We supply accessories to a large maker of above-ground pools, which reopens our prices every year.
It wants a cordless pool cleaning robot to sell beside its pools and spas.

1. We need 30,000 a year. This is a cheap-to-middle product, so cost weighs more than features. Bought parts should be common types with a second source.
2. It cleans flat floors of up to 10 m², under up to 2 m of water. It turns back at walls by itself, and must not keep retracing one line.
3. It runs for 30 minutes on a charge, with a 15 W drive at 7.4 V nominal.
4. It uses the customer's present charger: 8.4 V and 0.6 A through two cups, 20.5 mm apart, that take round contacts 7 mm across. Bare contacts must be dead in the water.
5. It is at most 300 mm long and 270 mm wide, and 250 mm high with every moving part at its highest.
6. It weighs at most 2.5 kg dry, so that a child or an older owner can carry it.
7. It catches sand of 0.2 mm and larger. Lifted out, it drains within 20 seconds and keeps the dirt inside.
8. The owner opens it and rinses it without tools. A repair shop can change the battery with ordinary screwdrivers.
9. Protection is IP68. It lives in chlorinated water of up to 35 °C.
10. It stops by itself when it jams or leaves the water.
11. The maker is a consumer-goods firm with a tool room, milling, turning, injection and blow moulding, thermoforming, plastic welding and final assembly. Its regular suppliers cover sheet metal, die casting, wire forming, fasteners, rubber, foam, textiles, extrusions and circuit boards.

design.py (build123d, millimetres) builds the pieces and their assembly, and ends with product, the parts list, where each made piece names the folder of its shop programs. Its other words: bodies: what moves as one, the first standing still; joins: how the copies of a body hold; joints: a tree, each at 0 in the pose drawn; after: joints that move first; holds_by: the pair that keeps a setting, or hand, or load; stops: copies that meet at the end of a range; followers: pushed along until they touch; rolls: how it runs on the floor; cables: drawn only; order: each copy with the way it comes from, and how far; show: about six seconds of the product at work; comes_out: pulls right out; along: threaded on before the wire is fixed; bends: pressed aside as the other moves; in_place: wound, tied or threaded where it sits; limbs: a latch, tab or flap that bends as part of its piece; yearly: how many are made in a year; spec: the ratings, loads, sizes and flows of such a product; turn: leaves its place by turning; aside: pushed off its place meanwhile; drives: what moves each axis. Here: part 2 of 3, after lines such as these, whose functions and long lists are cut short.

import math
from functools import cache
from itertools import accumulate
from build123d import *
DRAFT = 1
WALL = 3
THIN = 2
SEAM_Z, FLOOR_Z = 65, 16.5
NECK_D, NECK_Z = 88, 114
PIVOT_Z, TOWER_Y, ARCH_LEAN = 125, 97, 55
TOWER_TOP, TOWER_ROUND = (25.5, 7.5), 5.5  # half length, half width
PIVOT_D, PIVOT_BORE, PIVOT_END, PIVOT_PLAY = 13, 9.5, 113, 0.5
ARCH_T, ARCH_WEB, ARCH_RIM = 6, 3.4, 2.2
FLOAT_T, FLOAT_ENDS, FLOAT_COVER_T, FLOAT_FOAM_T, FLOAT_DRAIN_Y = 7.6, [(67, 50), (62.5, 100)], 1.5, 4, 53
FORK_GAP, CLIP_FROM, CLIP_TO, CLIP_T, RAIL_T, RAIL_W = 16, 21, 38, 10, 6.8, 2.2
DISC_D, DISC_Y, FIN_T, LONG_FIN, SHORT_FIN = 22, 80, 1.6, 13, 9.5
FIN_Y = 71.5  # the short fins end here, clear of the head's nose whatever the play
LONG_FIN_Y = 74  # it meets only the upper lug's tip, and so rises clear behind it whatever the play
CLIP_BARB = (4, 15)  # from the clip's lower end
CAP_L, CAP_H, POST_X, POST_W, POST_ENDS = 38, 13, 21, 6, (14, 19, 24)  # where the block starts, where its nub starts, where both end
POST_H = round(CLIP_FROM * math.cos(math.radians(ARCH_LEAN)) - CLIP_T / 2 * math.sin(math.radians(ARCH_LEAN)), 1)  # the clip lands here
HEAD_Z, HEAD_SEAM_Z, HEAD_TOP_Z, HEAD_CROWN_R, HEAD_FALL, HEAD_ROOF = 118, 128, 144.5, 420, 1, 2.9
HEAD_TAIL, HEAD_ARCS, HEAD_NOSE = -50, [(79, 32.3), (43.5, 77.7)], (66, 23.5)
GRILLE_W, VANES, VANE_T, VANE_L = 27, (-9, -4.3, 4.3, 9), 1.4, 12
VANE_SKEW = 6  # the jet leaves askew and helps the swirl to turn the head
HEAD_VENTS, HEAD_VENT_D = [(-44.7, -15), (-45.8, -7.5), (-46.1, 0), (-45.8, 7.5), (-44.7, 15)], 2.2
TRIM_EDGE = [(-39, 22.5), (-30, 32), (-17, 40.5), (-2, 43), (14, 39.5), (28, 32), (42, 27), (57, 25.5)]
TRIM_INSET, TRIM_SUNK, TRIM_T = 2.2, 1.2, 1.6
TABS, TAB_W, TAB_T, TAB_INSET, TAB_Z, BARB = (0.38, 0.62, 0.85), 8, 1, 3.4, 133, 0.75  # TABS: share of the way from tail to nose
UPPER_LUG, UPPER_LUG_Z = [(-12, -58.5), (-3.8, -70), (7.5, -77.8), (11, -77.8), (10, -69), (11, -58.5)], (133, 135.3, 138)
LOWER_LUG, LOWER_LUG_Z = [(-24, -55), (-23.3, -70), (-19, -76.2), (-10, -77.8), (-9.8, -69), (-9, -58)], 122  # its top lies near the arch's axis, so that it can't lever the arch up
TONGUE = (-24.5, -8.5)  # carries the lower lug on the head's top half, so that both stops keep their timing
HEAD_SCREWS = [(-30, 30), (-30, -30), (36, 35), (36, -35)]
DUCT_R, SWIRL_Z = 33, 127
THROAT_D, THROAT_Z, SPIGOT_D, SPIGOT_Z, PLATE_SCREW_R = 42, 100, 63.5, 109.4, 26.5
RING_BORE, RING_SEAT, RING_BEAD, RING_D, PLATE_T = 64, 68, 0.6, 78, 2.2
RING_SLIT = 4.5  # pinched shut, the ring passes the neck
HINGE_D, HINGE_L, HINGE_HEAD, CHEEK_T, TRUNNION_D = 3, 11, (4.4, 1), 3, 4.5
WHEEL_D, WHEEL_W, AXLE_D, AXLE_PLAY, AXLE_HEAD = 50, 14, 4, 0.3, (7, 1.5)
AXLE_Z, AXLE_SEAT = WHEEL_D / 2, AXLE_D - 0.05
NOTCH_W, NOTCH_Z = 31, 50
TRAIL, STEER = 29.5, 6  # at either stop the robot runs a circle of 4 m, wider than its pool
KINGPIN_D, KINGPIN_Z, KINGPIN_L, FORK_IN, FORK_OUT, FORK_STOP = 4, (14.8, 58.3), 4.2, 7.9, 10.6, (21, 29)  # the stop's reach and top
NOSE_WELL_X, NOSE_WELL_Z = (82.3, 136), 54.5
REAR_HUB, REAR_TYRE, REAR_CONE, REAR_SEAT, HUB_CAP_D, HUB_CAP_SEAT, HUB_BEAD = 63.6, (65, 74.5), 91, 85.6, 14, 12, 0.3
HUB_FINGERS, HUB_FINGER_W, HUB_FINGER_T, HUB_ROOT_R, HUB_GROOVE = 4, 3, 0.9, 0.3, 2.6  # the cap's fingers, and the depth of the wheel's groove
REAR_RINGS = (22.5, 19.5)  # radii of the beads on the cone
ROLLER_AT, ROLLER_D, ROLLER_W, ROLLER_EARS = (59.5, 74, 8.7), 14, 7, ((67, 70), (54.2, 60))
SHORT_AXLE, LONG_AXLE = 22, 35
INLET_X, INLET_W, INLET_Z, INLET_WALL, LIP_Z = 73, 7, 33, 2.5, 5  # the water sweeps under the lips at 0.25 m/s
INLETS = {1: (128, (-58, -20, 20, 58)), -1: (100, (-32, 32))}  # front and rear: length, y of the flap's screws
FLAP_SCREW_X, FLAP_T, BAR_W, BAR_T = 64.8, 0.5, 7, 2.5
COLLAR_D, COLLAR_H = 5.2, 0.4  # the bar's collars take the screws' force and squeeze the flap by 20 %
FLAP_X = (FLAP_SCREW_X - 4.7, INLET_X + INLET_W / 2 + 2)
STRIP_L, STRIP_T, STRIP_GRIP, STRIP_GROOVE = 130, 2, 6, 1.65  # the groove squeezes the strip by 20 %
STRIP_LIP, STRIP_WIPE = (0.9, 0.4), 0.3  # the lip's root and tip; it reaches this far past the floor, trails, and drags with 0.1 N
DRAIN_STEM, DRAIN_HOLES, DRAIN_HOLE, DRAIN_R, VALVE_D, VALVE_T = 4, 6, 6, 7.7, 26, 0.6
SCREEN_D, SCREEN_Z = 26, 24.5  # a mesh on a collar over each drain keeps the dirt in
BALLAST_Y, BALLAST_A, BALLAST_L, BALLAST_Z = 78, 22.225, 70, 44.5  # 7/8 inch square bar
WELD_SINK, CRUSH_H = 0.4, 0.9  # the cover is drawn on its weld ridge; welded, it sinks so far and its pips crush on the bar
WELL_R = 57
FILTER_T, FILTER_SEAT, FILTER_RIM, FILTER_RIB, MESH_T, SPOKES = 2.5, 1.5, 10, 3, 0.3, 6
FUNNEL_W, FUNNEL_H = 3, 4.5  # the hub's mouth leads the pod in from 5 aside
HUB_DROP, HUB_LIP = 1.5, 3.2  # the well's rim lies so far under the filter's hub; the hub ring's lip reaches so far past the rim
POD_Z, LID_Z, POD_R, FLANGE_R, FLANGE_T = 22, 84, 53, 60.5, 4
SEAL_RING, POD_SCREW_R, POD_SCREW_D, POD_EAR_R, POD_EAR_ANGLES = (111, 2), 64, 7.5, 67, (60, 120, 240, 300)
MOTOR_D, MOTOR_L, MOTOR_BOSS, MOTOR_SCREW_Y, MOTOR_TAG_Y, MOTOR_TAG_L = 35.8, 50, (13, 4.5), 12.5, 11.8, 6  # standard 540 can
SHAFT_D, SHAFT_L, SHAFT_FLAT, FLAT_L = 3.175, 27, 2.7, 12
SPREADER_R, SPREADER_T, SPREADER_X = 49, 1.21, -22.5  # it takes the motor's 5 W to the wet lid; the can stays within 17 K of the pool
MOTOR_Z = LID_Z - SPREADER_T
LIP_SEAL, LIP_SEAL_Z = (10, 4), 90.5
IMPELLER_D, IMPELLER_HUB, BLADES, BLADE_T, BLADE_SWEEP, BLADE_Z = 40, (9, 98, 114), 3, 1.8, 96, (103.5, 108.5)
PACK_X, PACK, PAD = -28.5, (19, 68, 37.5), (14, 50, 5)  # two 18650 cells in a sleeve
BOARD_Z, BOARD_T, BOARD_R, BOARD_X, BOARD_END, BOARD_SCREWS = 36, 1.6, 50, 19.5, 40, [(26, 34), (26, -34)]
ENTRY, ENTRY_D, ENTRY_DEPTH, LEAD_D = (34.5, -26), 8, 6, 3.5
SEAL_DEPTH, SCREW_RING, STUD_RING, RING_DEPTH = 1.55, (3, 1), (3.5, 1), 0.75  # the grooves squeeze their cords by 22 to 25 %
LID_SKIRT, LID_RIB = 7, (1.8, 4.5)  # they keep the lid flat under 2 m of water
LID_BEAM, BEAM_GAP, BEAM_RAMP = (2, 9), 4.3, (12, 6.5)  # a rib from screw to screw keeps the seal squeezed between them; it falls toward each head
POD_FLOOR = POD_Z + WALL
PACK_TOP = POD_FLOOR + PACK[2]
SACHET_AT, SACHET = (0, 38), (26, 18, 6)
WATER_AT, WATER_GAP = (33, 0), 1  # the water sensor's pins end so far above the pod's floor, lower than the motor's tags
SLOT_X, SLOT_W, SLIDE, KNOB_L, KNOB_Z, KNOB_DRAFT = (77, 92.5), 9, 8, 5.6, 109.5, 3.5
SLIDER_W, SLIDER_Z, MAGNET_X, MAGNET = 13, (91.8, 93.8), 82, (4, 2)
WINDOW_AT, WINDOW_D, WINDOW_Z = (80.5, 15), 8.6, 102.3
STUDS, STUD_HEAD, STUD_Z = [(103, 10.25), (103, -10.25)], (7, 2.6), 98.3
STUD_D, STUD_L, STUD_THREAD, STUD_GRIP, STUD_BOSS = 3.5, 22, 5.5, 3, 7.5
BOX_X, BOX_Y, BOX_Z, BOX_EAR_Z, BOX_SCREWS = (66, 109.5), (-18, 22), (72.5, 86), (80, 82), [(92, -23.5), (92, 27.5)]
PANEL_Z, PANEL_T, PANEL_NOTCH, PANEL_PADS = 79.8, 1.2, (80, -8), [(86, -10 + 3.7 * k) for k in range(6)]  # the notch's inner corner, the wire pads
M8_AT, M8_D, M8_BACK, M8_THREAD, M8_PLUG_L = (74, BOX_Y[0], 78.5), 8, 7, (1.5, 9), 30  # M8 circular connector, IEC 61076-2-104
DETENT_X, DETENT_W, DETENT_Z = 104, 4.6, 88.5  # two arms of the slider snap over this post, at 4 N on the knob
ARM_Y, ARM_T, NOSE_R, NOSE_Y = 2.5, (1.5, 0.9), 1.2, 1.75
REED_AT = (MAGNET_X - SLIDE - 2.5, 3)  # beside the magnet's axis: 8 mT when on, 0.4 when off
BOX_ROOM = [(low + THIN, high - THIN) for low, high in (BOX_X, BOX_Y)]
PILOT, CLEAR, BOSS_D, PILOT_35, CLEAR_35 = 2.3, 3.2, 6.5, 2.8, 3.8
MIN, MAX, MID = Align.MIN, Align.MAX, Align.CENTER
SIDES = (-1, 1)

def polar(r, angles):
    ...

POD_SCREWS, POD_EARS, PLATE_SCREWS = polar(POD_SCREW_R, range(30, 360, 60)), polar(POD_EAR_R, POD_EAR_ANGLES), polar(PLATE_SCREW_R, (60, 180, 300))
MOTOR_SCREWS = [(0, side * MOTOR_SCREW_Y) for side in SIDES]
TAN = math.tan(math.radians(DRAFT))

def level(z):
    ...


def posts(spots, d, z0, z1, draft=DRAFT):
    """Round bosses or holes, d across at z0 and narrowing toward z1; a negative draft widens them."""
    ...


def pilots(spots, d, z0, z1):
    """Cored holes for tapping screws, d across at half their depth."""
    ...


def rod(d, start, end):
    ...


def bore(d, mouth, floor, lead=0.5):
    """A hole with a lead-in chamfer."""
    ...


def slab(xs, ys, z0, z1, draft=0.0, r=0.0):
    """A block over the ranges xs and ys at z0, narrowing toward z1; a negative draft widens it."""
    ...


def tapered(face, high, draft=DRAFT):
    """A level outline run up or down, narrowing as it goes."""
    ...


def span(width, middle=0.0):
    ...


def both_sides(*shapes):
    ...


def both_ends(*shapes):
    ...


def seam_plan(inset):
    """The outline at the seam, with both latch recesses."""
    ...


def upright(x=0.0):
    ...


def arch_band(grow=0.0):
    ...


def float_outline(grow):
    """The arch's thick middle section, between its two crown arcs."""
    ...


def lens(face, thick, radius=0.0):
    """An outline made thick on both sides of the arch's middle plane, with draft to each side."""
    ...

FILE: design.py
def make_arch():
    fork = [TOWER_Y - FORK_GAP / 2, TOWER_Y + FORK_GAP / 2]
    with BuildPart() as arch:
        add(lens(arch_band().face(), ARCH_T, 0.8))
        for side in SIDES:
            add(upright(side * ARCH_WEB / 2) * Solid.extrude(arch_band(-ARCH_RIM).face(), (0, 0, side * ARCH_T)), mode=Mode.SUBTRACT)
        add(lens(float_outline(0), FLOAT_T, 1))
        add(upright(-FLOAT_T / 2) * Solid.extrude(float_outline(-1.9), (0, 0, FLOAT_COVER_T)), mode=Mode.SUBTRACT)
        add(upright(-FLOAT_T / 2) * tapered(float_outline(-3.2), FLOAT_COVER_T + FLOAT_FOAM_T + 0.2), mode=Mode.SUBTRACT)
        add(float_drain(), mode=Mode.SUBTRACT)
        for side in SIDES:
            def across(a, b):
                return side * a, side * b
            for ys in (across(fork[0] - RAIL_W, fork[0] + 1), across(fork[1] - 1, fork[1] + RAIL_W)):
                add([lens(Face.make_rect(abs(ys[1] - ys[0]), u1 - u0, Plane((sum(ys) / 2, (u0 + u1) / 2))), t) for u0, u1, t in ((0, CLIP_FROM - 0.15, 9), (0, CLIP_TO + 1.5, RAIL_T))])
            for way in SIDES:
                add(upright() * slab(across(*fork), (-5, CLIP_TO + 0.15), 0, way * 6, -DRAFT), mode=Mode.SUBTRACT)
            add(rod(PIVOT_D, (0, side * (DISC_Y + 1), 0), (0, side * PIVOT_END, 0)))
            flanks = [upright() * slab(across(DISC_Y, DISC_Y + THIN), span(30), 0, way * 15, DRAFT) for way in SIDES]
            add(rod(DISC_D, (0, side * (DISC_Y - 1), 0), (0, side * (DISC_Y + THIN + 1), 0)) & (flanks[0] + flanks[1]))
            add(slab(span(FIN_T), across(LONG_FIN_Y, DISC_Y + 1), 0, LONG_FIN))  # stops the upper lug while the arch stands upright
            add(lens(Face.make_rect(DISC_Y + 1 - FIN_Y, FIN_T + 0.4, Plane((side * (DISC_Y + 1 + FIN_Y) / 2, 0))), 2 * SHORT_FIN))  # stop the lower lug while it leans
        add(pivot_bores(), mode=Mode.SUBTRACT)
    return arch.part


def pivot_bores():
    return both_sides(posts([(0, 0)], PIVOT_BORE, PIVOT_END, DISC_Y + THIN + 0.5, 0.6)[0].rotate(Axis.X, 90))


def float_drain():
    with BuildPart() as hole:
        with BuildSketch(level(55)):
            with Locations((0, FLOAT_DRAIN_Y)):
                SlotOverall(5.5, 2.4, rotation=90)
        extrude(amount=10)
    return hole.part


def make_float_cover():
    with BuildPart() as cover:
        with BuildSketch():
            add(float_outline(-2))
        extrude(amount=FLOAT_COVER_T)
    return cover.part


def make_float():
    with BuildPart() as foam:
        with BuildSketch() as outline:
            add(float_outline(-3.6))
            fillet(outline.vertices(), 2)
        extrude(amount=FLOAT_FOAM_T)
    return foam.part


def clip_windows():
    return both_sides(slab((CLIP_FROM + CLIP_BARB[0], CLIP_FROM + CLIP_BARB[1]), (FORK_GAP / 2 - 0.3, FORK_GAP / 2 + 1), -RAIL_T / 2 - 0.1, CLIP_T, -0.55))


def make_clip():
    """Travel stop in a leg; x runs up the leg, z out of its front face."""
    top, under, side = CLIP_T / 2, RAIL_T / 2, FORK_GAP / 2 - 0.15
    with BuildPart() as clip:
        add(slab((CLIP_FROM, CLIP_TO), span(FORK_GAP + 2 * RAIL_W), under, top, 3, 0.6))
        add(both_sides(slab((CLIP_FROM + 0.1, CLIP_TO - 0.1), (side - 1.4, side), under, -top, 0.6)))
        with BuildSketch(Plane.YZ.offset(CLIP_FROM + CLIP_BARB[0] + 0.2)):
            Polygon((side - 0.6, -under - 0.1), (side - 0.6, -top), (side - 0.1, -top), (side + 0.65, -under - 0.5), (side + 0.65, -under - 0.1), align=None)
            mirror(about=Plane.YZ)
        extrude(amount=CLIP_BARB[1] - CLIP_BARB[0] - 0.4)
        add(clip_windows(), mode=Mode.SUBTRACT)
        add(slab((CLIP_FROM - 0.1, CLIP_FROM + 7), span(THIN), under, -top, 0.6) & slab((CLIP_FROM, CLIP_TO), span(9), -top, top))  # lands on the cap's post
        with BuildSketch(level(top)):
            with Locations((CLIP_FROM + 10, 0)), GridLocations(3.4, 0, 4, 1):
                SlotOverall(11, 1.1, rotation=90)
        extrude(amount=0.5)
        with BuildSketch(level(under)):
            with Locations((CLIP_FROM + 10, 0)):
                SlotOverall(4.5, 1.5, rotation=90)
        extrude(amount=top, mode=Mode.SUBTRACT)
    return clip.part


def make_pivot_cap():
    half = TOWER_TOP[1]
    def hood(sink):
        with BuildPart() as body:
            with BuildSketch(Plane.XZ):
                with BuildLine():
                    arc = ThreePointArc((sink - CAP_L / 2, 0), (0, CAP_H - sink), (CAP_L / 2 - sink, 0))
                    Line(arc @ 0, arc @ 1)
                make_face()
            extrude(amount=half, both=True)
            add(slab(span(2 * CAP_L), span(2 * (half - sink)), 0, CAP_H + 1, DRAFT), mode=Mode.INTERSECT)
            if not sink:
                fillet([e for e in body.edges() if e.geom_type != GeomType.LINE], 0.8)
        return body.part
    with BuildPart() as cap:
        add(hood(0))
        add(hood(THIN), mode=Mode.SUBTRACT)
        start, nub, end = POST_ENDS
        for xs, wide, high in (((start, end), POST_W, POST_H - 1.2), ((nub, end - 0.1), POST_W - 1.4, POST_H)):
            post = slab(xs, span(wide), 0, high, DRAFT, 1)
            add(both_ends(post.fillet(0.6, post.faces().sort_by(Axis.Z)[-1].edges()) - hood(THIN)))
        add(rod(PIVOT_D + PIVOT_PLAY, (0, -half - 1, 0), (0, half + 1, 0)), mode=Mode.SUBTRACT)
        add(pilots([(-POST_X, 0), (POST_X, 0)], PILOT, 0, POST_H - 0.9), mode=Mode.SUBTRACT)
    return cap.part


# ---------------------------------------------------------------- head

@cache
def head_side():
    """The head's plan at its seam, from the tail along the left side to the nose."""
    with BuildLine() as side:
        end, way = (HEAD_TAIL, 0), (0, 1)
        for radius, angle in HEAD_ARCS:
            arc = JernArc(end, way, radius, -angle)
            end, way = arc @ 1, arc % 1
        TangentArc(end, HEAD_NOSE, tangent=way)
    return side.wire()


def head_plan(inset=0.0):
    with BuildSketch() as plan:
        with BuildLine():
            add([head_side(), head_side().mirror(Plane.XZ)])
            Line(HEAD_NOSE, (HEAD_NOSE[0], -HEAD_NOSE[1]))
        make_face()
        fillet(plan.vertices().group_by(Axis.X)[-1], 8)
        if inset:
            offset(amount=-inset)
    return plan.face()


@cache
def head_crown(sink=0.0):
    """All that lies under the head's top, which is arched across and falls toward the nose."""
    with BuildPart() as crown:
        with BuildSketch(Plane.YZ):
            with BuildLine():
                top = CenterArc((0, HEAD_TOP_Z - HEAD_CROWN_R), HEAD_CROWN_R - sink, 78, 24)
                Polyline(top @ 1, ((top @ 1).X, 100), ((top @ 0).X, 100), top @ 0)
            make_face()
        extrude(amount=100, both=True)
    return crown.solid().rotate(Axis((0, 0, HEAD_TOP_Z), (0, 1, 0)), HEAD_FALL)


def head_wall(inset, z):
    return tapered(level(HEAD_SEAM_Z) * head_plan(inset), z - HEAD_SEAM_Z, 1.2)


def trim_outline(gap=0.0):
    y0, x1 = TRIM_EDGE[0][1], TRIM_EDGE[-1][0]
    with BuildSketch() as outline:
        with BuildLine():
            edge = Spline([(x, y - gap) for x, y in TRIM_EDGE])
            Polyline(edge @ 1, (x1 + gap, 80), (-70, 80), (-70, y0 - gap), edge @ 0)
        make_face()
        add(head_plan(TRIM_INSET - gap), mode=Mode.INTERSECT)
    return outline.face()


def tab_places():
    """On the left side: x along the edge, y inward."""
    side = head_side()
    return [Plane(side @ t, x_dir=-(side % t), z_dir=(0, 0, 1)).location for t in TABS]


def at_tabs(shape):
    return [shape.moved(place) for place in tab_places()]


def duct(grow):
    """The way from the throat to the grille, in plan."""
    r, half = DUCT_R + grow, GRILLE_W / 2 + grow
    with BuildSketch() as way:
        with BuildLine():
            (a, b), = polar(r, [68])
            arc = ThreePointArc((a, b), (-r, 0), (a, -b))
            Polyline(arc @ 1, (HEAD_NOSE[0] - 8, -half), (HEAD_NOSE[0] + 4, -half), (HEAD_NOSE[0] + 4, half), (HEAD_NOSE[0] - 8, half), arc @ 0)
        make_face()
    return way.face()


def duct_room():
    return tapered(level(HEAD_Z + THIN) * duct(0), 26, 0.6) & head_crown(HEAD_ROOF)


def lug(points, z0, z1):
    with BuildSketch(level(z0)) as plan:
        with BuildLine():
            ThreePointArc(points[:3])
            Line(points[2], points[3])
            ThreePointArc(points[3:])
            Polyline(points[-1], (points[-1][0], -50), (points[0][0], -50), points[0])
        make_face()
    return tapered(plan.sketch.face(), z1 - z0)


def lug_gap():
    """The room between the two lugs, outside the wall."""
    root, under, _ = UPPER_LUG_Z
    with BuildPart() as gap:
        with BuildSketch(Plane.YZ):
            Polygon((-90, LOWER_LUG_Z - 0.25), (-50, LOWER_LUG_Z + 0.3), (-50, root - 0.3), (-63, root), (-70, under - 0.1), (-90, under + 0.2), align=None)
        extrude(amount=28, both=True)
    return gap.part


def make_head_top():
    floor, nose = HEAD_Z + THIN + 0.15, HEAD_NOSE[0]
    root, _, top = UPPER_LUG_Z
    with BuildPart() as room:
        add(head_wall(THIN, 150))
        add(head_crown(HEAD_ROOF), mode=Mode.INTERSECT)
        add(both_sides(*at_tabs(slab(span(TAB_W + 2), (1, TAB_INSET - 0.05), TAB_Z, 146, -DRAFT))), mode=Mode.SUBTRACT)  # ledges for the trims' barbs
    with BuildPart() as head:
        add(head_wall(0, 150))
        add(head_crown(), mode=Mode.INTERSECT)
        fillet(head.faces().sort_by(Axis.Z)[-1].edges(), 1.6)
        upper = lug(UPPER_LUG, root - 1, top)
        add(upper.fillet(0.8, upper.faces().sort_by(Axis.Z)[-1].edges().filter_by(GeomType.CIRCLE)) - lug_gap())
        tongue = head_wall(0, HEAD_Z) & slab(TONGUE, (-70, -45), HEAD_SEAM_Z, HEAD_Z - 1, 0.6)
        add(tongue + (lug(LOWER_LUG, HEAD_Z, root - 9) - lug_gap()) - head_wall(THIN, HEAD_Z - 1))
        add(room.part, mode=Mode.SUBTRACT)
        inside = [tapered(level(146) * duct(1.9), floor - 146, 0.6), *posts(HEAD_SCREWS, BOSS_D, HEAD_SEAM_Z - THIN, 146, -0.6)]
        add([(s & head_crown(2)) & slab((-60, nose - 0.7), span(120), floor, 146) for s in inside])
        add(duct_room(), mode=Mode.SUBTRACT)
        vanes = [slab((nose - VANE_L, nose - 0.9), span(VANE_T - 0.3, y), floor, HEAD_TOP_Z - 3, -0.55).rotate(Axis((nose - 1, y, 0), (0, 0, 1)), -VANE_SKEW) for y in VANES]
        vanes += [slab(xs, ys, SWIRL_Z, HEAD_TOP_Z - 2.1, -0.6) for xs, ys in (((-DUCT_R - 0.6, 0.3), span(VANE_T)), (span(VANE_T), span(2 * DUCT_R + 1.2)))]  # they catch the swirl
        add(vanes)
        add(both_sides(Solid.extrude(level(135) * trim_outline(0.15), (0, 0, 15)) - head_crown(TRIM_SUNK)), mode=Mode.SUBTRACT)
        add(both_sides(*at_tabs(slab(span(TAB_W + 0.4), (TAB_INSET, TAB_INSET + TAB_T + 1), 146, TAB_Z - 1, -0.55))), mode=Mode.SUBTRACT)
        add(posts(HEAD_VENTS, HEAD_VENT_D, 138, 148, 0) + pilots(HEAD_SCREWS, PILOT, HEAD_SEAM_Z - THIN, 138), mode=Mode.SUBTRACT)
    return head.part


def base_notches():
    """For the grille, and for the tongue of the lower lug."""
    return [slab((HEAD_NOSE[0] - 6, HEAD_NOSE[0] + 2), span(GRILLE_W + 3.8), HEAD_Z + THIN, HEAD_SEAM_Z + 1, -DRAFT),
            slab((TONGUE[0] - 0.15, TONGUE[1] + 0.15), (-70, -45), HEAD_Z - 0.1, HEAD_SEAM_Z, -0.6) - head_wall(THIN + 1.3, HEAD_Z - 1)]


def make_head_base():
    floor, seat = HEAD_Z + THIN, HEAD_SEAM_Z - THIN
    with BuildPart() as base:
        add(head_wall(0, HEAD_Z))
        fillet(base.faces().sort_by(Axis.Z)[0].edges(), 2.5)
        room = head_wall(THIN, floor)
        add(room.fillet(1, room.faces().sort_by(Axis.Z)[0].edges()), mode=Mode.SUBTRACT)
        add(base_notches(), mode=Mode.SUBTRACT)
        with BuildSketch(Plane.XZ):  # throat, spigot and thrust ring
            r, s = THROAT_D / 2, SPIGOT_D / 2
            Polygon((r - 1, SPIGOT_Z), (r + 2, SPIGOT_Z), (r + 2.15, floor), (r - 1, floor), align=None)
            Polygon((s - 2, SPIGOT_Z), (s - 0.5, SPIGOT_Z), (s - 0.12, SPIGOT_Z + 0.5), (s, floor), (s - 2.15, floor), align=None)
            Polygon((s + 3, NECK_Z + THIN), (s + 5, NECK_Z + THIN), (s + 5, floor), (s + 3, floor), align=None)
        revolve(axis=Axis.Z)
        add(posts(PLATE_SCREWS, 8, SPIGOT_Z, floor - 1, -DRAFT) + posts(HEAD_SCREWS, 9.8, HEAD_SEAM_Z, floor - 1, -DRAFT))
        add(posts([(0, 0)], THROAT_D, SPIGOT_Z, floor + 1, -DRAFT) + pilots(PLATE_SCREWS, PILOT, SPIGOT_Z, SPIGOT_Z + 9), mode=Mode.SUBTRACT)
        add(posts(HEAD_SCREWS, 6.2, seat - THIN, HEAD_Z - 1, -DRAFT) + posts(HEAD_SCREWS, CLEAR, HEAD_Z, seat, 0) + posts(HEAD_SCREWS, BOSS_D + 0.2, seat, HEAD_SEAM_Z, -3), mode=Mode.SUBTRACT)
    return base.part


def trim_windows():
    return at_tabs(slab(span(TAB_W + 0.6), (0, TAB_INSET), TAB_Z - 0.1, 146, -0.55))


def make_left_trim():
    with BuildPart() as trim:
        add(Solid.extrude(level(135) * trim_outline(), (0, 0, 15)))
        add(head_crown(TRIM_SUNK - TRIM_T), mode=Mode.INTERSECT)
        add(head_crown(TRIM_SUNK), mode=Mode.SUBTRACT)
        front, back, hook = TAB_INSET, TAB_INSET + TAB_T, TAB_Z - 0.1
        with BuildPart(mode=Mode.PRIVATE) as tab:
            with BuildSketch(Plane.YZ):
                Polygon((front - BARB, 146), (front - BARB, hook - 0.4), (front + 0.3, hook - 2), (back, hook - 2), (back + 0.2, 146), align=None)
            extrude(amount=TAB_W, both=True)
            add(slab(span(TAB_W), (0, 10), 146, hook - 3, 0.6), mode=Mode.INTERSECT)
        add([t & head_crown(0.5) for t in at_tabs(tab.part)])
        add(trim_windows(), mode=Mode.SUBTRACT)
    return trim.part


def make_right_trim():
    with BuildPart() as trim:
        add(make_left_trim())
        mirror(about=Plane.XZ, mode=Mode.REPLACE)
    return trim.part


def turned(*points):
    """A half section (r, z), spun about z."""
    with BuildPart() as body:
        with BuildSketch(Plane.XZ):
            Polygon(*points, align=None)
        revolve(axis=Axis.Z)
    return body.part


def make_slip_ring():
    """A slit ring: its bead springs out under the shell's neck, and the head's spigot keeps it there."""
    bore, seat, low = RING_BORE / 2, RING_SEAT / 2 - 0.03, SPIGOT_Z + 0.3 - NECK_Z
    with BuildPart() as bush:
        add(turned((bore, low), (seat - 0.2, low), (seat + RING_BEAD, -WALL - 0.3), (seat + RING_BEAD, -WALL - 0.05), (seat, -WALL - 0.05), (seat, 0), (RING_D / 2, 0), (RING_D / 2, THIN),
                   (bore + 0.5, THIN), (bore, THIN - 0.5)))
        add([ring_slit(THIN), ring_slit(low)], mode=Mode.SUBTRACT)
    return bush.part


def ring_slit(z):
    return slab((-RING_D, 0), span(RING_SLIT), 0, z, -DRAFT)


def make_bottom_plate():
    r, low = THROAT_D / 2, THROAT_Z - SPIGOT_Z
    with BuildPart() as plate:
        add(turned((r, 0), (r + 0.15, low + 1.2), (r + 1.1, low), (r + 2, low), (r + 2.15, -PLATE_T), (RING_D / 2, -PLATE_T), (RING_D / 2, 0)))
        with Locations(PLATE_SCREWS):
            Hole(CLEAR / 2)
    return plate.part


# ---------------------------------------------------------------- wheels; each is drawn about z

def make_front_wheel():
    r, half = WHEEL_D / 2, WHEEL_W / 2
    with BuildPart() as side:
        with BuildSketch(Plane.XZ):
            with BuildLine():
                tread = Spline((r, 0), (r - 0.5, half * 0.55), (r - 1.6, half - 0.7), (r - 2.8, half), tangents=[(-0.03, 1), (-1, 0.1)], tangent_scalars=[0.9, 0.6])
                Polyline(tread @ 1, (r - 3, 0.9), (r - 6.3, 0.9), (r - 6.45, half), (r - 7.75, half), (r - 7.9, 0.9), (4.5, 0.9), (4.35, half + 0.5), ((AXLE_D + AXLE_PLAY) / 2 + 0.3, half + 0.5),
                         ((AXLE_D + AXLE_PLAY) / 2, half), ((AXLE_D + AXLE_PLAY) / 2, 0), tread @ 0)
            make_face()
        revolve(axis=Axis.Z)
        add([slab((r - 7, r - 2.3), span(1.4), 0, half - 0.6, DRAFT).rotate(Axis.Z, a) for a in range(15, 360, 30)])
        add([slab((4, r - 7.3), span(1.5), 0, half - 1, DRAFT).rotate(Axis.Z, a) for a in range(0, 360, 45)])
        mirror(about=Plane.XY)
    return side.part


def make_rear_wheel():
    """A hollow cone; z runs outward from the hub's inner end."""
    r, bore, mouth = WHEEL_D / 2, (AXLE_D + AXLE_PLAY) / 2, HUB_CAP_SEAT / 2
    t0, t1, tip, seat = (y - REAR_HUB for y in (*REAR_TYRE, REAR_CONE, REAR_SEAT))
    groove = tip - HUB_GROOVE
    rise = (tip - t1 - 0.6) / (r - HUB_CAP_D / 2 - 0.7)
    rings = [(at - dr, t1 + 0.6 + rise * (r - 0.3 - at + dr) + dz) for at in REAR_RINGS for dr, dz in ((0, 0), (0.05, 0.6), (0.8, 0.3), (1.4, 0))]
    with BuildPart() as wheel:
        with BuildSketch(Plane.XZ) as half:
            Polygon((bore + 0.2, 0), (4.3, 0), (4.5, seat - 2), (7.8, seat - 2), (7.85, seat + 0.6), (9.2, seat + 0.6), (r - 2.6, t1 - 0.2), (r - 2.4, t0), (r - 0.3, t0), (r, (t0 + t1) / 2), (r - 0.3, t1 + 0.6), *rings, (HUB_CAP_D / 2 + 0.4, tip),
                    (mouth, tip), (mouth, groove), (mouth + HUB_BEAD, groove - 0.1), (mouth + HUB_BEAD, groove - 0.8), (mouth, groove - 1.6), (mouth - 0.1, seat), (bore, seat), align=None)
            fillet([v for v in half.vertices() if abs(v.X - r + 0.3) < 0.01], 1.5)
        revolve(axis=Axis.Z)
        inner = turned((0, t0 + 2), (r - 1.6, t0 + 2), (r - 1.6, t1), (9.4, seat + 1.4), (7, seat + 1.4), (7, seat - 1), (0, seat - 1))
        add([slab((4, r), span(1.1), t0 + 2, tip, -0.6).rotate(Axis.Z, a) & inner for a in range(0, 360, 60)])
    return wheel.part


def make_hub_cap():
    """Its fingers snap into the wheel's groove."""
    seat, barb = HUB_CAP_SEAT / 2, -HUB_GROOVE - 0.05
    neck, end = seat - HUB_ROOT_R, barb - 1.35
    with BuildPart() as skirt:
        with BuildSketch(Plane.XZ) as half:
            Polygon((neck - HUB_FINGER_T, 0), (neck - HUB_FINGER_T + 0.05, end), (seat - 0.2, end), (seat + HUB_BEAD, barb - 0.55), (seat + HUB_BEAD, barb - 0.1), (seat, barb), (neck, barb), (neck, 0),
                    (HUB_CAP_D / 2, 0), (HUB_CAP_D / 2, THIN), (neck - HUB_FINGER_T, THIN), align=None)
            fillet(half.vertices().sort_by_distance((neck, 0))[0], HUB_ROOT_R)
        revolve(axis=Axis.Z)
    finger = skirt.part & slab((0, HUB_CAP_D), span(HUB_FINGER_W), 0, end, DRAFT)
    with BuildPart() as cap:
        Cylinder(HUB_CAP_D / 2, THIN, align=(MID, MID, MIN))
        fillet(cap.edges().sort_by(Axis.Z)[-1], 1)
        with PolarLocations(0, HUB_FINGERS):
            add(finger)
    return cap.part


def make_roller():
    r, half, bore = ROLLER_D / 2, ROLLER_W / 2, (AXLE_D + AXLE_PLAY) / 2
    with BuildPart() as roller:
        add(turned((bore, 0), (r, 0), (r - 0.12, half), (r - 2, half), (r - 2.1, 1.2), (4, 1.2), (3.9, half), (bore, half)))
        fillet(roller.edges().filter_by(GeomType.CIRCLE).group_by(Axis.Z)[-1].sort_by(SortBy.RADIUS)[-1], 1.4)
        mirror(about=Plane.XY)
    return roller.part


def make_fork():
    """Drawn about its kingpin, whose two ends stand behind the wheel; a rib on each arm is the steering stop."""
    (low, top), (reach, stop_z), angle = KINGPIN_Z, FORK_STOP, math.radians(STEER)
    half = (NOTCH_W / 2 + (NOSE_WELL_Z - stop_z) * TAN - reach * math.sin(angle)) / math.cos(angle)
    foot, head, back = AXLE_Z - 4.5, top - 2 * KINGPIN_L, -WALL / 2
    def drafted(xs, ys, z0, z1):
        return slab(xs, ys, AXLE_Z, z0, 0.55) + slab(xs, ys, AXLE_Z, z1, 0.55)
    with BuildPart() as fork:
        with BuildSketch(Plane.XZ):
            with Locations((TRAIL, AXLE_Z)):
                Circle(4.5)
            Polygon((back, foot), (TRAIL, foot), (TRAIL + 2.7, AXLE_Z + 3.5), (-back, head), (back, head), align=None)
        extrude(amount=FORK_OUT, both=True)
        arm = drafted((back, 40), (FORK_IN, FORK_OUT), foot - 1, top)
        add((arm + arm.mirror(Plane.XZ)) + drafted(span(WALL), span(2 * FORK_IN + 2), foot - 1, top), mode=Mode.INTERSECT)
        add(both_sides(drafted((reach - THIN, reach), (FORK_OUT - 1, half), foot + 0.5, stop_z)))
        add(posts([(0, 0)], KINGPIN_D + 1.6, AXLE_Z, top - KINGPIN_L, 0.55) + posts([(0, 0)], KINGPIN_D + 1.6, AXLE_Z, low + KINGPIN_L, 0.55))
        r = KINGPIN_D / 2
        add(turned((0, low), (r - 0.5, low), (r - 0.04, low + 0.5), (r, low + KINGPIN_L), (r, top - KINGPIN_L), (r - 0.04, top - 0.8), (0.6, top), (0, top)))  # its tip takes the weight
        add(fork_bore(), mode=Mode.SUBTRACT)
    return fork.part


def fork_bore():
    return bore(AXLE_SEAT, (TRAIL, -FORK_OUT, AXLE_Z), (TRAIL, FORK_OUT + 1, AXLE_Z))


def pin_profile(length, d=AXLE_D, head_size=AXLE_HEAD):
    r, head, high = d / 2, head_size[0] / 2, head_size[1]
    return [(0, -length), (r - 0.4, -length), (r, 0.6 - length), (r, 0), (head - 0.3, 0), (head, 0.3), (head, high - 0.4), (head - 0.4, high), (0, high)]


def make_short_axle():
    return turned(*pin_profile(SHORT_AXLE))


def make_long_axle():
    return turned(*pin_profile(LONG_AXLE))


def make_hinge_pin():
    return turned(*pin_profile(HINGE_L, HINGE_D, HINGE_HEAD))


# ---------------------------------------------------------------- flaps, valves, ballast and filter

def flap_screws(end):
    return [(FLAP_SCREW_X, y) for y in INLETS[end][1]]


def flap(end):
    with BuildPart() as sheet:
        with BuildSketch():
            with Locations((sum(FLAP_X) / 2, 0)):
                RectangleRounded(FLAP_X[1] - FLAP_X[0], INLETS[end][0] + 2 * INLET_WALL, 3)
            with Locations(flap_screws(end)):
                Circle(COLLAR_D / 2 + 0.2, mode=Mode.SUBTRACT)
        extrude(amount=FLAP_T)
    return sheet.part


def flap_bar(end):
    with BuildPart() as bar:
        with BuildSketch():
            with Locations((FLAP_SCREW_X, 0)):
                RectangleRounded(BAR_W, INLETS[end][0] + WALL, 3)
        extrude(amount=BAR_T)
        add(posts(flap_screws(end), COLLAR_D, 0, -COLLAR_H, 0))
        add(posts(flap_screws(end), CLEAR, -COLLAR_H, BAR_T, 0), mode=Mode.SUBTRACT)
    return bar.part


def make_front_flap():
    return flap(1)


def make_rear_flap():
    return flap(-1)


def make_front_bar():
    return flap_bar(1)


def make_rear_bar():
    return flap_bar(-1)


def strip_section():
    """From the back that sits in the groove down to the lip's tip."""
    half = [(STRIP_T / 2, FLOOR_Z), (STRIP_T / 2, FLOOR_Z - STRIP_GRIP), (STRIP_LIP[0] / 2, FLOOR_Z - STRIP_GRIP - 1), (STRIP_LIP[1] / 2, -STRIP_WIPE)]
    return [(-x, z) for x, z in half] + half[::-1]


def make_cleaning_strip():
    with BuildPart() as strip:
        with BuildSketch(Plane.XZ):
            Polygon(*strip_section(), align=None)
        extrude(amount=STRIP_L / 2, both=True)
    return strip.part

def make_drain_valve():
    """An umbrella under the floor: suction shuts it, the water's weight opens it when the robot is lifted."""
    r, stem = VALVE_D / 2, DRAIN_STEM / 2
    return turned((0, -1.8), (2.8, -1.7), (3.6, -0.35 - VALVE_T), (r, -VALVE_T), (r, 0), (r - 1, 0), (stem, -0.4), (stem, WALL), (stem + 0.6, WALL), (stem + 0.6, WALL + 0.6), (1.2, WALL + 4), (0, WALL + 4))


def make_drain_mesh():  # the filter's cloth; drawn as a plain sheet
    with BuildPart() as mesh:
        with BuildSketch():
            Circle(SCREEN_D / 2)
        extrude(amount=MESH_T)
    return mesh.part


def make_ballast():
    with BuildPart() as bar:
        Box(BALLAST_L, BALLAST_A, BALLAST_A)
    return bar.part


def make_ballast_cover():
    deep = BALLAST_Z + WELD_SINK - FLOOR_Z - WALL - BALLAST_A - CRUSH_H - 0.1  # 0.1 for the bar's coat
    with BuildPart() as cover:
        add(slab(span(BALLAST_L + 5), span(BALLAST_A + 5), 0, THIN, 0, 2))
        add(slab(span(BALLAST_L + 3.9), span(BALLAST_A + 3.9), 0, -WELD_SINK, 35, 1.5))
        add(slab(span(BALLAST_L + 2.7), span(BALLAST_A + 2.7), -WELD_SINK, 0, 35, 0.8), mode=Mode.SUBTRACT)
        add(slab(span(BALLAST_L + 0.8), span(BALLAST_A + 0.8), 0, -deep, 3))
        add(slab(span(BALLAST_L - 2), span(BALLAST_A - 2), -deep, 0, 3), mode=Mode.SUBTRACT)
        add(posts([(a * BALLAST_L / 3, b * (BALLAST_A / 2 - 0.4)) for a in SIDES for b in SIDES], 1.1, -deep, -deep - CRUSH_H, 12))
    return cover.part


def make_filter_frame():
    bore = POD_R + WALL + 0.15
    with BuildSketch() as spokes:
        with PolarLocations(0, SPOKES, 0):
            Rectangle(200, 5, align=(MIN, MID))
    with BuildSketch() as ribs:
        with PolarLocations(0, SPOKES, 0):
            Rectangle(200, 1.6, align=(MIN, MID))
    with BuildPart() as frame:
        with BuildSketch():
            add(seam_plan(FILTER_SEAT + 0.25))
            add(seam_plan(FILTER_RIM) - spokes.sketch - Face(Wire.make_circle(bore + 9)), mode=Mode.SUBTRACT)
            Circle(bore, mode=Mode.SUBTRACT)
        extrude(amount=FILTER_T)
        with BuildSketch(level(FILTER_T)):
            add(seam_plan(WALL + 1.2))
            add(seam_plan(WALL + 2.8) - ribs.sketch, mode=Mode.SUBTRACT)
            Circle(bore + FUNNEL_W + 0.5, mode=Mode.SUBTRACT)
        extrude(amount=FILTER_RIB)
        add(turned((bore, FILTER_T), (bore + FUNNEL_W + 1.4, FILTER_T), (bore + FUNNEL_W + 1.3, FILTER_T + FUNNEL_H), (bore + FUNNEL_W, FILTER_T + FUNNEL_H)))
    return frame.part


def make_hub_ring():  # drawn at its fitted size; free, its bore is 5 % smaller and its lip stands 0.8 higher
    """It sits on the well's rim, and its lip follows the filter's hub when suction lifts it."""
    wall, web = WELL_R + THIN, 1 - HUB_DROP
    tip = wall + HUB_LIP
    return turned((WELL_R + 0.2, -HUB_DROP), (wall, -HUB_DROP), (wall, -5.5), (wall + 0.9, -5.5), (wall + 1, -2.4), (tip, -0.4), (tip, 0), (tip - 0.4, 0), (wall + 1, -1.7),
                  (wall + 0.9, web), (WELL_R + 0.2, web))


def make_filter_mesh():  # woven, with openings of 180 microns; drawn as a plain sheet
    with BuildPart() as mesh:
        with BuildSketch():
            add(seam_plan(WALL + 1.5))
            Circle(WELL_R + THIN + HUB_LIP + 0.5, mode=Mode.SUBTRACT)
        extrude(amount=MESH_T)
    return mesh.part


# ---------------------------------------------------------------- pod

def pod_lug():
    """A screw's boss, tied to the flange by an ear and to the wall by two webs."""
    r, under, foot = POD_SCREW_D / 2, LID_Z - FLANGE_T, LID_Z - 11.5
    with BuildPart() as body:
        add(slab((POD_R - r, POD_SCREW_R + r), span(POD_SCREW_D), LID_Z, foot, DRAFT, r - 0.1))
        add(turned((0, foot), (POD_R + 1.5, foot), (POD_R + 1.5, under + 1), (FLANGE_R - 1.5, under + 1), (FLANGE_R - 1.5, LID_Z), (0, LID_Z)), mode=Mode.SUBTRACT)
        add(slab((POD_R, POD_SCREW_R - r + 0.3), span(POD_SCREW_D - 3.8), foot, under, DRAFT), mode=Mode.SUBTRACT)
    return body.part


def make_pod_cup():
    lean, mid = (LID_Z - POD_Z) * TAN, (SEAL_RING[0] + SEAL_RING[1]) / 2
    with BuildPart() as cup:
        with BuildSketch(Plane.XZ) as half:
            Polygon((0, POD_Z), (POD_R + WALL - lean, POD_Z), (POD_R + WALL, LID_Z - FLANGE_T), (FLANGE_R - 0.1, LID_Z - FLANGE_T), (FLANGE_R, LID_Z), (mid + 1.35, LID_Z), (mid + 1.3, LID_Z - SEAL_DEPTH),
                    (mid - 1.3, LID_Z - SEAL_DEPTH), (mid - 1.35, LID_Z), (POD_R + 0.5, LID_Z), (POD_R, LID_Z - 0.5), (POD_R - lean, POD_FLOOR), (0, POD_FLOOR), align=None)
            fillet(half.vertices().group_by(Axis.Y)[0].sort_by(Axis.X)[-1], 4)
            fillet([v for v in half.vertices() if abs(v.Y - POD_FLOOR) < 0.01 and v.X > 1], 1.2)
        revolve(axis=Axis.Z)
        add([pod_lug().rotate(Axis.Z, a) for a in range(30, 360, 60)])
        frame_top = SEAM_Z + FUNNEL_H + 0.2  # six toes hold the filter's hub down against the suction
        add([slab((POD_R + 1.5, FLANGE_R - 0.2), span(THIN), LID_Z - THIN, frame_top, DRAFT).rotate(Axis.Z, a) for a in range(0, 360, 60)])
        add(pilots(POD_SCREWS, PILOT_35, LID_Z, LID_Z - 12), mode=Mode.SUBTRACT)
        rib, high, half_x, half_y = 1.8, POD_FLOOR + 22, PACK[0] / 2 + 0.1, PACK[1] / 2 + 0.1  # the pack's cradle
        add(slab((PACK_X - half_x - rib, PACK_X - half_x), span(40), POD_FLOOR, high, 0.6))
        add(both_sides(slab((PACK_X + half_x, PACK_X + half_x + rib), (13, 29), POD_FLOOR, high, 0.6), slab(span(11, PACK_X), (half_y, half_y + rib), POD_FLOOR, high, 0.6)))
        add([*posts(BOARD_SCREWS, BOSS_D, BOARD_Z, POD_FLOOR, -DRAFT), slab((BOARD_R - 1.5, POD_R), span(THIN), BOARD_Z, POD_FLOOR, -DRAFT)])
        add(both_sides(slab((BOARD_X, BOARD_X + 1.5), span(8, 8), BOARD_Z, POD_FLOOR, -DRAFT)))
        add(pilots(BOARD_SCREWS, PILOT, BOARD_Z, POD_FLOOR + 1), mode=Mode.SUBTRACT)
    return cup.part


def lid_beam():
    """It stands over the seal, and stops short of the screws for their driver and for the water to run off."""
    (x, y), (thick, high), top = POD_SCREWS[0], LID_BEAM, LID_Z + WALL
    with BuildPart() as beam:
        add(slab(span(thick, x), span(2 * (y - BEAM_GAP)), top, top + high, DRAFT))
        crest = beam.faces().sort_by(Axis.Z)[-1]
        chamfer(crest.edges().filter_by(Axis.X), *BEAM_RAMP, reference=crest)
    return beam.part


def make_pod_lid():
    top, boss, seal = LID_Z + WALL, MOTOR_BOSS[0] / 2 + 0.05, LIP_SEAL[0] / 2
    neck = MOTOR_Z + MOTOR_BOSS[1] + 0.2
    with BuildPart() as lid:
        with BuildSketch(level(LID_Z)):
            Polygon(*POD_SCREWS, align=None)
            offset(amount=POD_SCREW_D / 2)
            Circle(FLANGE_R)
            with Locations([Location((0, 0, 0), a) * Location((POD_EAR_R - 5, 0, 0)) for a in POD_EAR_ANGLES]):
                SlotCenterToCenter(10, 10)
        extrude(amount=WALL)
        add(turned((0, top), (boss + 2.1, top), (boss + 2, LIP_SEAL_Z), (seal + 2.4, LIP_SEAL_Z + 1.5), (seal + 2.3, LIP_SEAL_Z + LIP_SEAL[1] + 0.5), (0, LIP_SEAL_Z + LIP_SEAL[1] + 0.5)))
        add(turned((0, LID_Z), (boss + 0.4, LID_Z), (boss, LID_Z + 0.4), (boss, neck), (2, neck), (2, LIP_SEAL_Z), (seal, LIP_SEAL_Z), (seal, LIP_SEAL_Z + LIP_SEAL[1]), (seal + 0.3, LIP_SEAL_Z + LIP_SEAL[1] + 0.5),
                   (0, LIP_SEAL_Z + LIP_SEAL[1] + 0.5)), mode=Mode.SUBTRACT)
        add(turned((POD_R - 2, LID_Z), (POD_R - 1.9, LID_Z - LID_SKIRT), (POD_R - 0.8, LID_Z - LID_SKIRT), (POD_R - 0.35, LID_Z - LID_SKIRT + 0.7), (POD_R - 0.2, LID_Z)))
        rib = slab((boss + 1, FLANGE_R - 1), span(LID_RIB[0]), top, top + LID_RIB[1], DRAFT) & turned((0, top), (FLANGE_R - 0.5, top), (POD_R - 12, top + LID_RIB[1] + 1), (0, top + LID_RIB[1] + 1))
        add([s.rotate(Axis.Z, a) for s in (rib, lid_beam()) for a in range(0, 360, 60)])
        foot = PACK_TOP + PAD[2] * 0.7  # two ribs press the pack's foam pad by 30 %
        add([slab(span(1.5, PACK_X + side * 3.5), span(PAD[1] - 4), foot, LID_Z, -0.6) for side in SIDES])
        add(posts([ENTRY], ENTRY_D + 2 * THIN, top - ENTRY_DEPTH - THIN, LID_Z, -DRAFT))
        add(posts([ENTRY], ENTRY_D, top, top - ENTRY_DEPTH) + posts([ENTRY], LEAD_D + 0.2, top, LID_Z - 9, 0), mode=Mode.SUBTRACT)
        add(posts(POD_SCREWS + POD_EARS, CLEAR_35, LID_Z, top, 0) + posts(MOTOR_SCREWS, CLEAR, LID_Z, top, 0) + posts(MOTOR_SCREWS, 5.5, top, top - RING_DEPTH, 0), mode=Mode.SUBTRACT)
    return lid.part


def make_heat_spreader():
    """Clamped between motor and lid; cut away for the pack's ribs and the lead's well."""
    with BuildPart() as plate:
        with BuildSketch() as outline:
            Circle(SPREADER_R)
            with Locations((SPREADER_X, 0)):
                Rectangle(2 * SPREADER_R, 2 * SPREADER_R, align=(MIN, MID), mode=Mode.INTERSECT)
            with Locations(ENTRY):
                Circle(ENTRY_D / 2 + THIN + 2, mode=Mode.SUBTRACT)
            fillet([v for v in outline.vertices() if abs(v.Y) > 1], 2)
            Circle(MOTOR_BOSS[0] / 2 + 0.1, mode=Mode.SUBTRACT)
            with Locations(MOTOR_SCREWS):
                Circle(CLEAR / 2, mode=Mode.SUBTRACT)
        extrude(amount=SPREADER_T)
    return plate.part


def blade(thick, grow=0.0, drop=0.0):
    """A screw surface that lifts the water as it turns anticlockwise."""
    sections = []
    for k in range(7):
        z = BLADE_Z[1] + (BLADE_Z[0] - BLADE_Z[1]) * k / 6 - drop
        section = Wire.make_rect(IMPELLER_D / 2 - 3 + grow, thick, Plane(((IMPELLER_D / 2 + 3 + grow) / 2, 0, z), (1, 0, 0), (0, 1, 0)))
        sections.append(section.rotate(Axis.Z, BLADE_SWEEP * k / 6))
    return Solid.make_loft(sections)


def shaft_section(z0, z1, less=0.0):
    with BuildPart() as end:
        with BuildSketch(level(z0)):
            Circle((SHAFT_D - less) / 2)
            with Locations((SHAFT_FLAT - SHAFT_D / 2 - less / 2, 0)):
                Rectangle(SHAFT_D, SHAFT_D, align=(MIN, MID), mode=Mode.SUBTRACT)
        extrude(amount=z1 - z0)
    return end.part


def make_impeller():
    d, low, top = IMPELLER_HUB
    with BuildPart() as impeller:
        add(turned((0, low), (d / 2 - 0.15, low), (d / 2, sum(BLADE_Z) / 2), (d / 2 - 0.12, top), (0, top)))
        fillet(impeller.edges().filter_by(GeomType.CIRCLE).sort_by(Axis.Z)[-1], 3.5)
        add([blade(BLADE_T).rotate(Axis.Z, k * 360 / BLADES) for k in range(BLADES)])
        add([shaft_section(low, MOTOR_Z + SHAFT_L, 0.05), *posts([(0, 0)], SHAFT_D + 0.8, low, low + 4, 3)], mode=Mode.SUBTRACT)
    return impeller.part


def make_motor():
    with BuildPart() as motor:
        Cylinder(MOTOR_D / 2, MOTOR_L - 7, align=(MID, MID, MAX))
        fillet(motor.faces().sort_by(Axis.Z)[-1].edges(), 0.9)
        Cylinder(MOTOR_D / 2 - 0.5, MOTOR_L, align=(MID, MID, MAX))
        Cylinder(MOTOR_BOSS[0] / 2, MOTOR_BOSS[1], align=(MID, MID, MIN))
        with Locations((0, 0, -MOTOR_L)):
            Cylinder(MOTOR_BOSS[0] / 2, MOTOR_TAG_L / 2, align=(MID, MID, MAX))
            with GridLocations(0, 2 * MOTOR_TAG_Y, 1, 2):
                Box(3.6, 0.4, MOTOR_TAG_L, align=(MID, MID, MAX))
        Cylinder(SHAFT_D / 2 + 0.02, 3 * MOTOR_L, mode=Mode.SUBTRACT)
        with Locations(MOTOR_SCREWS):
            Cylinder(1.5, 9, mode=Mode.SUBTRACT)
        with Locations((0, 0, -12)), GridLocations(MOTOR_D, 0, 2, 1):
            Box(4, 12, 12, mode=Mode.SUBTRACT)
    return motor.part


def make_motor_shaft():
    """Its tail stands out of the end bell, for the press's anvil to bear on."""
    with BuildPart() as shaft:
        add(rod(SHAFT_D, (0, 0, -MOTOR_L - MOTOR_TAG_L / 2 - 1), (0, 0, SHAFT_L - FLAT_L - 0.5)))
        add(shaft_section(0, SHAFT_L))
    return shaft.part


def make_lip_seal():  # drawn at its fitted size; free, its rubber case is 0.2 larger and its lips 0.5 tighter
    r, (d, w) = SHAFT_D / 2, LIP_SEAL
    return turned((r, 0.3), (r + 0.3, 0), (d / 2, 0), (d / 2, w), (d / 2 - 1, w), (d / 2 - 1, 1.2), (r + 1.2, 1.2), (r + 1.2, w - 0.5), (r + 0.4, w - 0.5), (r, w - 1.2), (r + 0.6, w - 2.2), (r + 0.6, 0.9))


def make_pack():
    with BuildPart() as pack:
        with BuildSketch(Plane.XZ):
            with Locations((0, PACK[2] / 2)):
                SlotOverall(PACK[2], PACK[0], rotation=90)
        extrude(amount=PACK[1] / 2, both=True)
    return pack.part


def pad(size, r):
    with BuildPart() as piece:
        with BuildSketch():
            RectangleRounded(*size[:2], r)
        extrude(amount=size[2])
    return piece.part


def make_pack_pad():
    return pad(PAD, 2)


def make_sachet():
    return pad(SACHET, 3)


def make_main_board():
    with BuildPart() as board:
        with BuildSketch():
            Circle(BOARD_R)
            with Locations((BOARD_X, 0)):
                Rectangle(BOARD_R, 2 * BOARD_END, align=(MIN, MID), mode=Mode.INTERSECT)
            with Locations(BOARD_SCREWS):
                Circle(CLEAR / 2, mode=Mode.SUBTRACT)
        extrude(amount=BOARD_T)
    return board.part


def make_water_sensor():
    """Two bare pins that hang from the main board."""
    with BuildPart() as sensor:
        Box(2.5, 5, 2.5, align=(MID, MID, MAX))
        with GridLocations(0, 2.54, 1, 2):
            Box(0.64, 0.64, BOARD_Z - POD_FLOOR - WATER_GAP, align=(MID, MID, MAX))
    return sensor.part


def make_entry_potting():
    with BuildPart() as plug:
        add(posts([(0, 0)], ENTRY_D - 0.04, 0, -ENTRY_DEPTH))
        Hole(LEAD_D / 2)
    return plug.part


# ---------------------------------------------------------------- controls

def detent_post():
    """Its flanks push the slider's noses on to either end of their travel."""
    half, reach = DETENT_W / 2, SLIDE / 2
    rise = half - NOSE_Y
    slope = math.tan(math.atan2(rise, reach) + math.asin(NOSE_R / math.hypot(rise, reach)))
    tip = half - slope * reach
    with BuildPart() as post:
        with BuildSketch(level(BOX_Z[1])):
            with Locations((DETENT_X, 0)):
                Polygon((reach, tip), (0, half), (-reach, tip), (-reach, -tip), (0, -half), (reach, -tip), align=None)
        extrude(amount=DETENT_Z - BOX_Z[1])
    return post.part


def detent_arm(root):
    """Deepest at its root, it ends in a round nose."""
    nose, low, high, inner, outer = DETENT_X + SLIDE / 2, BOX_Z[1] + 0.15, SLIDER_Z[0], NOSE_Y - NOSE_R, ARM_Y + ARM_T[1]
    with BuildSketch() as plan:
        Polygon((root, ARM_Y), (nose, ARM_Y), (nose, outer), (root, ARM_Y + ARM_T[0]), align=None)
        with Locations((nose, (inner + outer) / 2)):
            SlotOverall(outer - inner, 2 * NOSE_R, rotation=90)
    with BuildPart() as arm:
        with BuildSketch(Plane.XZ):
            Polygon((root, low), (nose + 2, low), (nose + 2, DETENT_Z), (nose - 2, DETENT_Z), (root + 1, high), (root, high), align=None)
        extrude(amount=-SLIDER_W)
        add(tapered(level(low) * plan.face(), high - low, 0.55), mode=Mode.INTERSECT)
    return arm.part


def make_slider():
    low, top, sole = SLIDER_Z[0], SLIDER_Z[1] - 0.25, BOX_Z[1]
    back, front = SLOT_X[0] - 2.2, SLOT_X[1] - 0.2
    knob = slab((front - KNOB_L, front), span(SLOT_W - 0.6), top, KNOB_Z, KNOB_DRAFT, 2.4)
    with BuildPart() as slider:
        add(slab((back, front), span(SLIDER_W), low, top))
        add(knob.fillet(1.2, knob.faces().sort_by(Axis.Z)[-1].edges()))
        add([slab(span(1.6, x), span(SLIDER_W - 2), low, sole, 0.6) for x in (back + 0.9, front - 0.9)])  # its feet slide on the control box
        add(posts([(MAGNET_X, 0)], MAGNET[0] + 3, low, sole + 0.2))
        add(both_sides(detent_arm(front - 1)))
        add(posts([(MAGNET_X, 0)], MAGNET[0] - 0.06, sole, sole + 0.2 + MAGNET[1], 0) + posts([(MAGNET_X, 0)], MAGNET[0] - 1, sole, low), mode=Mode.SUBTRACT)
        add(slab((front - KNOB_L + 1.9, front - 2), span(SLOT_W - 4.4), low - 0.1, top + 6, DRAFT), mode=Mode.SUBTRACT)
    return slider.part


def window_bore(less=0.0):
    r, high = WINDOW_D / 2 - less, WINDOW_Z - BOX_Z[1] - less
    return turned((0, high - 1.6), (r - 1.6, high - 1.6), (r - 1.3, -THIN - 0.1), (0, -THIN - 0.1))


def make_window():
    r, high = WINDOW_D / 2, WINDOW_Z - BOX_Z[1]
    with BuildPart() as window:
        add(turned((0, high), (r - 2.2, high), (r - 1.7, high - 0.4), (r - 1.2, high), (r - 0.1, high), (r + 0.1, 1.2), (r + 1, 1.2), (r + 1, 0), (r - 0.1, 0), (r - 0.1, -THIN), (0, -THIN)))
        fillet(window.edges().filter_by(GeomType.CIRCLE).group_by(Axis.Z)[-1].sort_by(SortBy.RADIUS)[-1], 0.6)
        add(window_bore(), mode=Mode.SUBTRACT)
    return window.part


def stud_profile(tail):
    r, (head, high) = STUD_D / 2, STUD_HEAD
    neck = PANEL_Z + PANEL_T + 2 - STUD_Z
    return [(0, -STUD_L), (tail / 2 - 0.3, -STUD_L), (tail / 2, 0.4 - STUD_L), (tail / 2, neck), (r, neck + 1), (r, 0), (head / 2, 0), (head / 2, 0.4), stud_dome()[0], (0, high)]


def stud_dome():
    high = STUD_HEAD[1]
    return (2, high - 0.8), (1.1, high - 0.22), (0, high)


def make_stud():
    with BuildPart() as stud:
        with BuildSketch(Plane.XZ):
            with BuildLine():
                points = stud_profile(3)  # M3 tail
                Polyline(points[-1], *points[:-1])
                ThreePointArc(stud_dome())
            make_face()
        revolve(axis=Axis.Z)
    return stud.part


def m8_bore():
    return bore(M8_D - 0.05, M8_AT, Vector(M8_AT) + Vector(0, THIN + 0.5, 0), 0.3)


def board_seats(grow=0.0):
    """The studs' bosses and a ledge, which the control board is drawn against."""
    under, top = PANEL_Z + PANEL_T, BOX_Z[1] - 1
    return [*posts(STUDS, STUD_HEAD[0] + grow, under, top, -DRAFT), slab((BOX_X[0] + 1, BOX_X[0] + THIN + 1.5 + grow), span(12 + grow, 12), under, top)]


def stud_reliefs():
    return posts(STUDS, STUD_D + 0.6, PANEL_Z, STUD_Z - RING_DEPTH - STUD_GRIP)


def make_control_box():
    """Upside down it is a closed cup for its potting."""
    (low, top), ear = BOX_Z, BOX_EAR_Z[0]
    with BuildPart() as box:
        add([slab(BOX_X, BOX_Y, ear, z, 0.6, 4) for z in BOX_Z])
        with BuildSketch(level(ear)):
            with Locations([(x, y - math.copysign(3, y)) for x, y in BOX_SCREWS]):
                SlotCenterToCenter(6, 8, rotation=90)
        extrude(amount=BOX_EAR_Z[1] - ear)
        add(slab(*BOX_ROOM, low, top - THIN, 0.6, 2), mode=Mode.SUBTRACT)
        add([*posts(STUDS, STUD_BOSS, STUD_Z, top, -0.6), *board_seats(), detent_post()])
        add(posts(STUDS, STUD_D - 0.05, STUD_Z, low, 0) + posts(BOX_SCREWS, CLEAR, top, low, 0) + posts([WINDOW_AT], WINDOW_D - 0.1, top, top - THIN, 0), mode=Mode.SUBTRACT)
        add([m8_bore(), *stud_reliefs(), *posts(STUDS, STUD_RING[0] + 2.5, STUD_Z, STUD_Z - RING_DEPTH, 0)], mode=Mode.SUBTRACT)
    return box.part


def panel_outline():
    """The resin is poured through the notch at the socket, and the air leaves round the edge."""
    (x0, x1), (y0, y1) = [(low + 0.4, high - 0.4) for low, high in BOX_ROOM]
    x, y = PANEL_NOTCH
    with BuildSketch() as outline:
        Polygon((x, y0), (x1, y0), (x1, y1), (x0, y1), (x0, y), (x, y), align=None)
        fillet(outline.vertices(), 2)
    return outline.sketch


def make_control_board():
    with BuildPart() as board:
        with BuildSketch():
            add(panel_outline())
        extrude(amount=PANEL_T)
        with Locations(STUDS):
            Hole(CLEAR / 2)
    return board.part


def make_box_potting():
    """Clear resin fills the box to its rim, on both sides of the board, and carries the light up the window."""
    with BuildPart() as potting:
        add(slab(*[(a + 0.02, b - 0.02) for a, b in BOX_ROOM], BOX_Z[0], BOX_Z[1] - THIN - 0.02, 0.6, 2))
        add(Pos(*WINDOW_AT, BOX_Z[1]) * window_bore(0.02))
        with BuildSketch(level(PANEL_Z - 0.04)):
            add(panel_outline())
            offset(amount=0.04)
        extrude(amount=PANEL_T + 0.08, mode=Mode.SUBTRACT)
        add([*board_seats(0.04), *posts(STUDS, 6.5, PANEL_Z, STUD_Z - STUD_L - 0.05, 0), rod(M8_D + 0.04, M8_AT, Vector(M8_AT) + Vector(0, M8_BACK, 0))], mode=Mode.SUBTRACT)
        reed = slab(span(3.8, REED_AT[0]), span(11.4, REED_AT[1]), PANEL_Z, PANEL_Z + PANEL_T + 2.2)
        lights = slab((WINDOW_AT[0] - 6.4, WINDOW_AT[0] + 1.4), span(3.2, WINDOW_AT[1]), PANEL_Z, PANEL_Z + PANEL_T + 1)
        add([reed, lights], mode=Mode.SUBTRACT)  # what the resin flows round
    return potting.part


# ---------------------------------------------------------------- standard parts

def pan_screw(d, length, head, high, tip):
    with BuildPart() as screw:
        add(turned((0, -length), (tip, -length), (d / 2, (d / 2 - tip) * 2 - length), (d / 2, 0), (head / 2, 0), (head / 2, high), (0, high)))
        fillet(screw.edges().filter_by(GeomType.CIRCLE).sort_by(Axis.Z)[-1], high * 0.45)
        with BuildSketch(level(high)):
            Rectangle(head / 2, 0.7)
            Rectangle(0.7, head / 2)
        extrude(amount=-high * 0.55, mode=Mode.SUBTRACT)
    return screw.part


def make_screw():
    return pan_screw(2.9, 9.5, 5.5, 2.4, 0.3)


def make_pod_screw():
    return pan_screw(3.5, 13, 6.6, 2.9, 0.35)


def make_motor_screw():
    """ISO 7380-2: its flange covers the seal's recess and bears on the lid round it."""
    with BuildPart() as screw:
        add(turned((0, -8), (1.2, -8), (1.5, -7.7), (1.5, 0), (3.45, 0), (3.45, 0.7), (2.6, 0.7), (2.1, 1.3), (1.4, 1.65), (0, 1.65)))
        with BuildSketch(level(1.65)):
            RegularPolygon(1, 6, major_radius=False)
        extrude(amount=-1.1, mode=Mode.SUBTRACT)
    return screw.part


def make_stud_nut():
    with BuildPart() as nut:
        with BuildSketch():
            RegularPolygon(5.5 / 2, 6, major_radius=False)
            Circle(1.5, mode=Mode.SUBTRACT)
        extrude(amount=2.4)
    return nut.part


def make_magnet():
    with BuildPart() as magnet:
        Cylinder(MAGNET[0] / 2, MAGNET[1], align=(MID, MID, MIN))
        chamfer(magnet.edges().filter_by(GeomType.CIRCLE), 0.15)
    return magnet.part


def make_m8_socket():
    r, (flange, end) = M8_D / 2, M8_THREAD
    return turned((0, -M8_BACK), (r - 0.4, -M8_BACK), (r, 0.4 - M8_BACK), (r, 0), (r + 1, 0), (r + 1, flange), (r, flange), (r, end - 0.4), (r - 0.4, end), (r - 1.1, end), (r - 1.1, flange + 1), (0, flange + 1))


def make_m8_plug():
    """Its coupling nut draws it onto the seal in the socket."""
    r, (flange, end) = M8_D / 2, M8_THREAD
    return turned((0, flange + 1), (r - 1.15, flange + 1), (r - 1.15, end + 0.2), (r, end + 0.2), (r, flange + 2), (r + 1, flange + 2), (r + 1, end + 3), (r + 0.5, end + 3), (r + 0.4, M8_PLUG_L - 8),
                  (LEAD_D / 2 + 0.8, M8_PLUG_L), (0, M8_PLUG_L))


def o_ring(bore, cord):
    with BuildPart() as seal:
        Torus((bore + cord) / 2, cord / 2)
    return seal.part
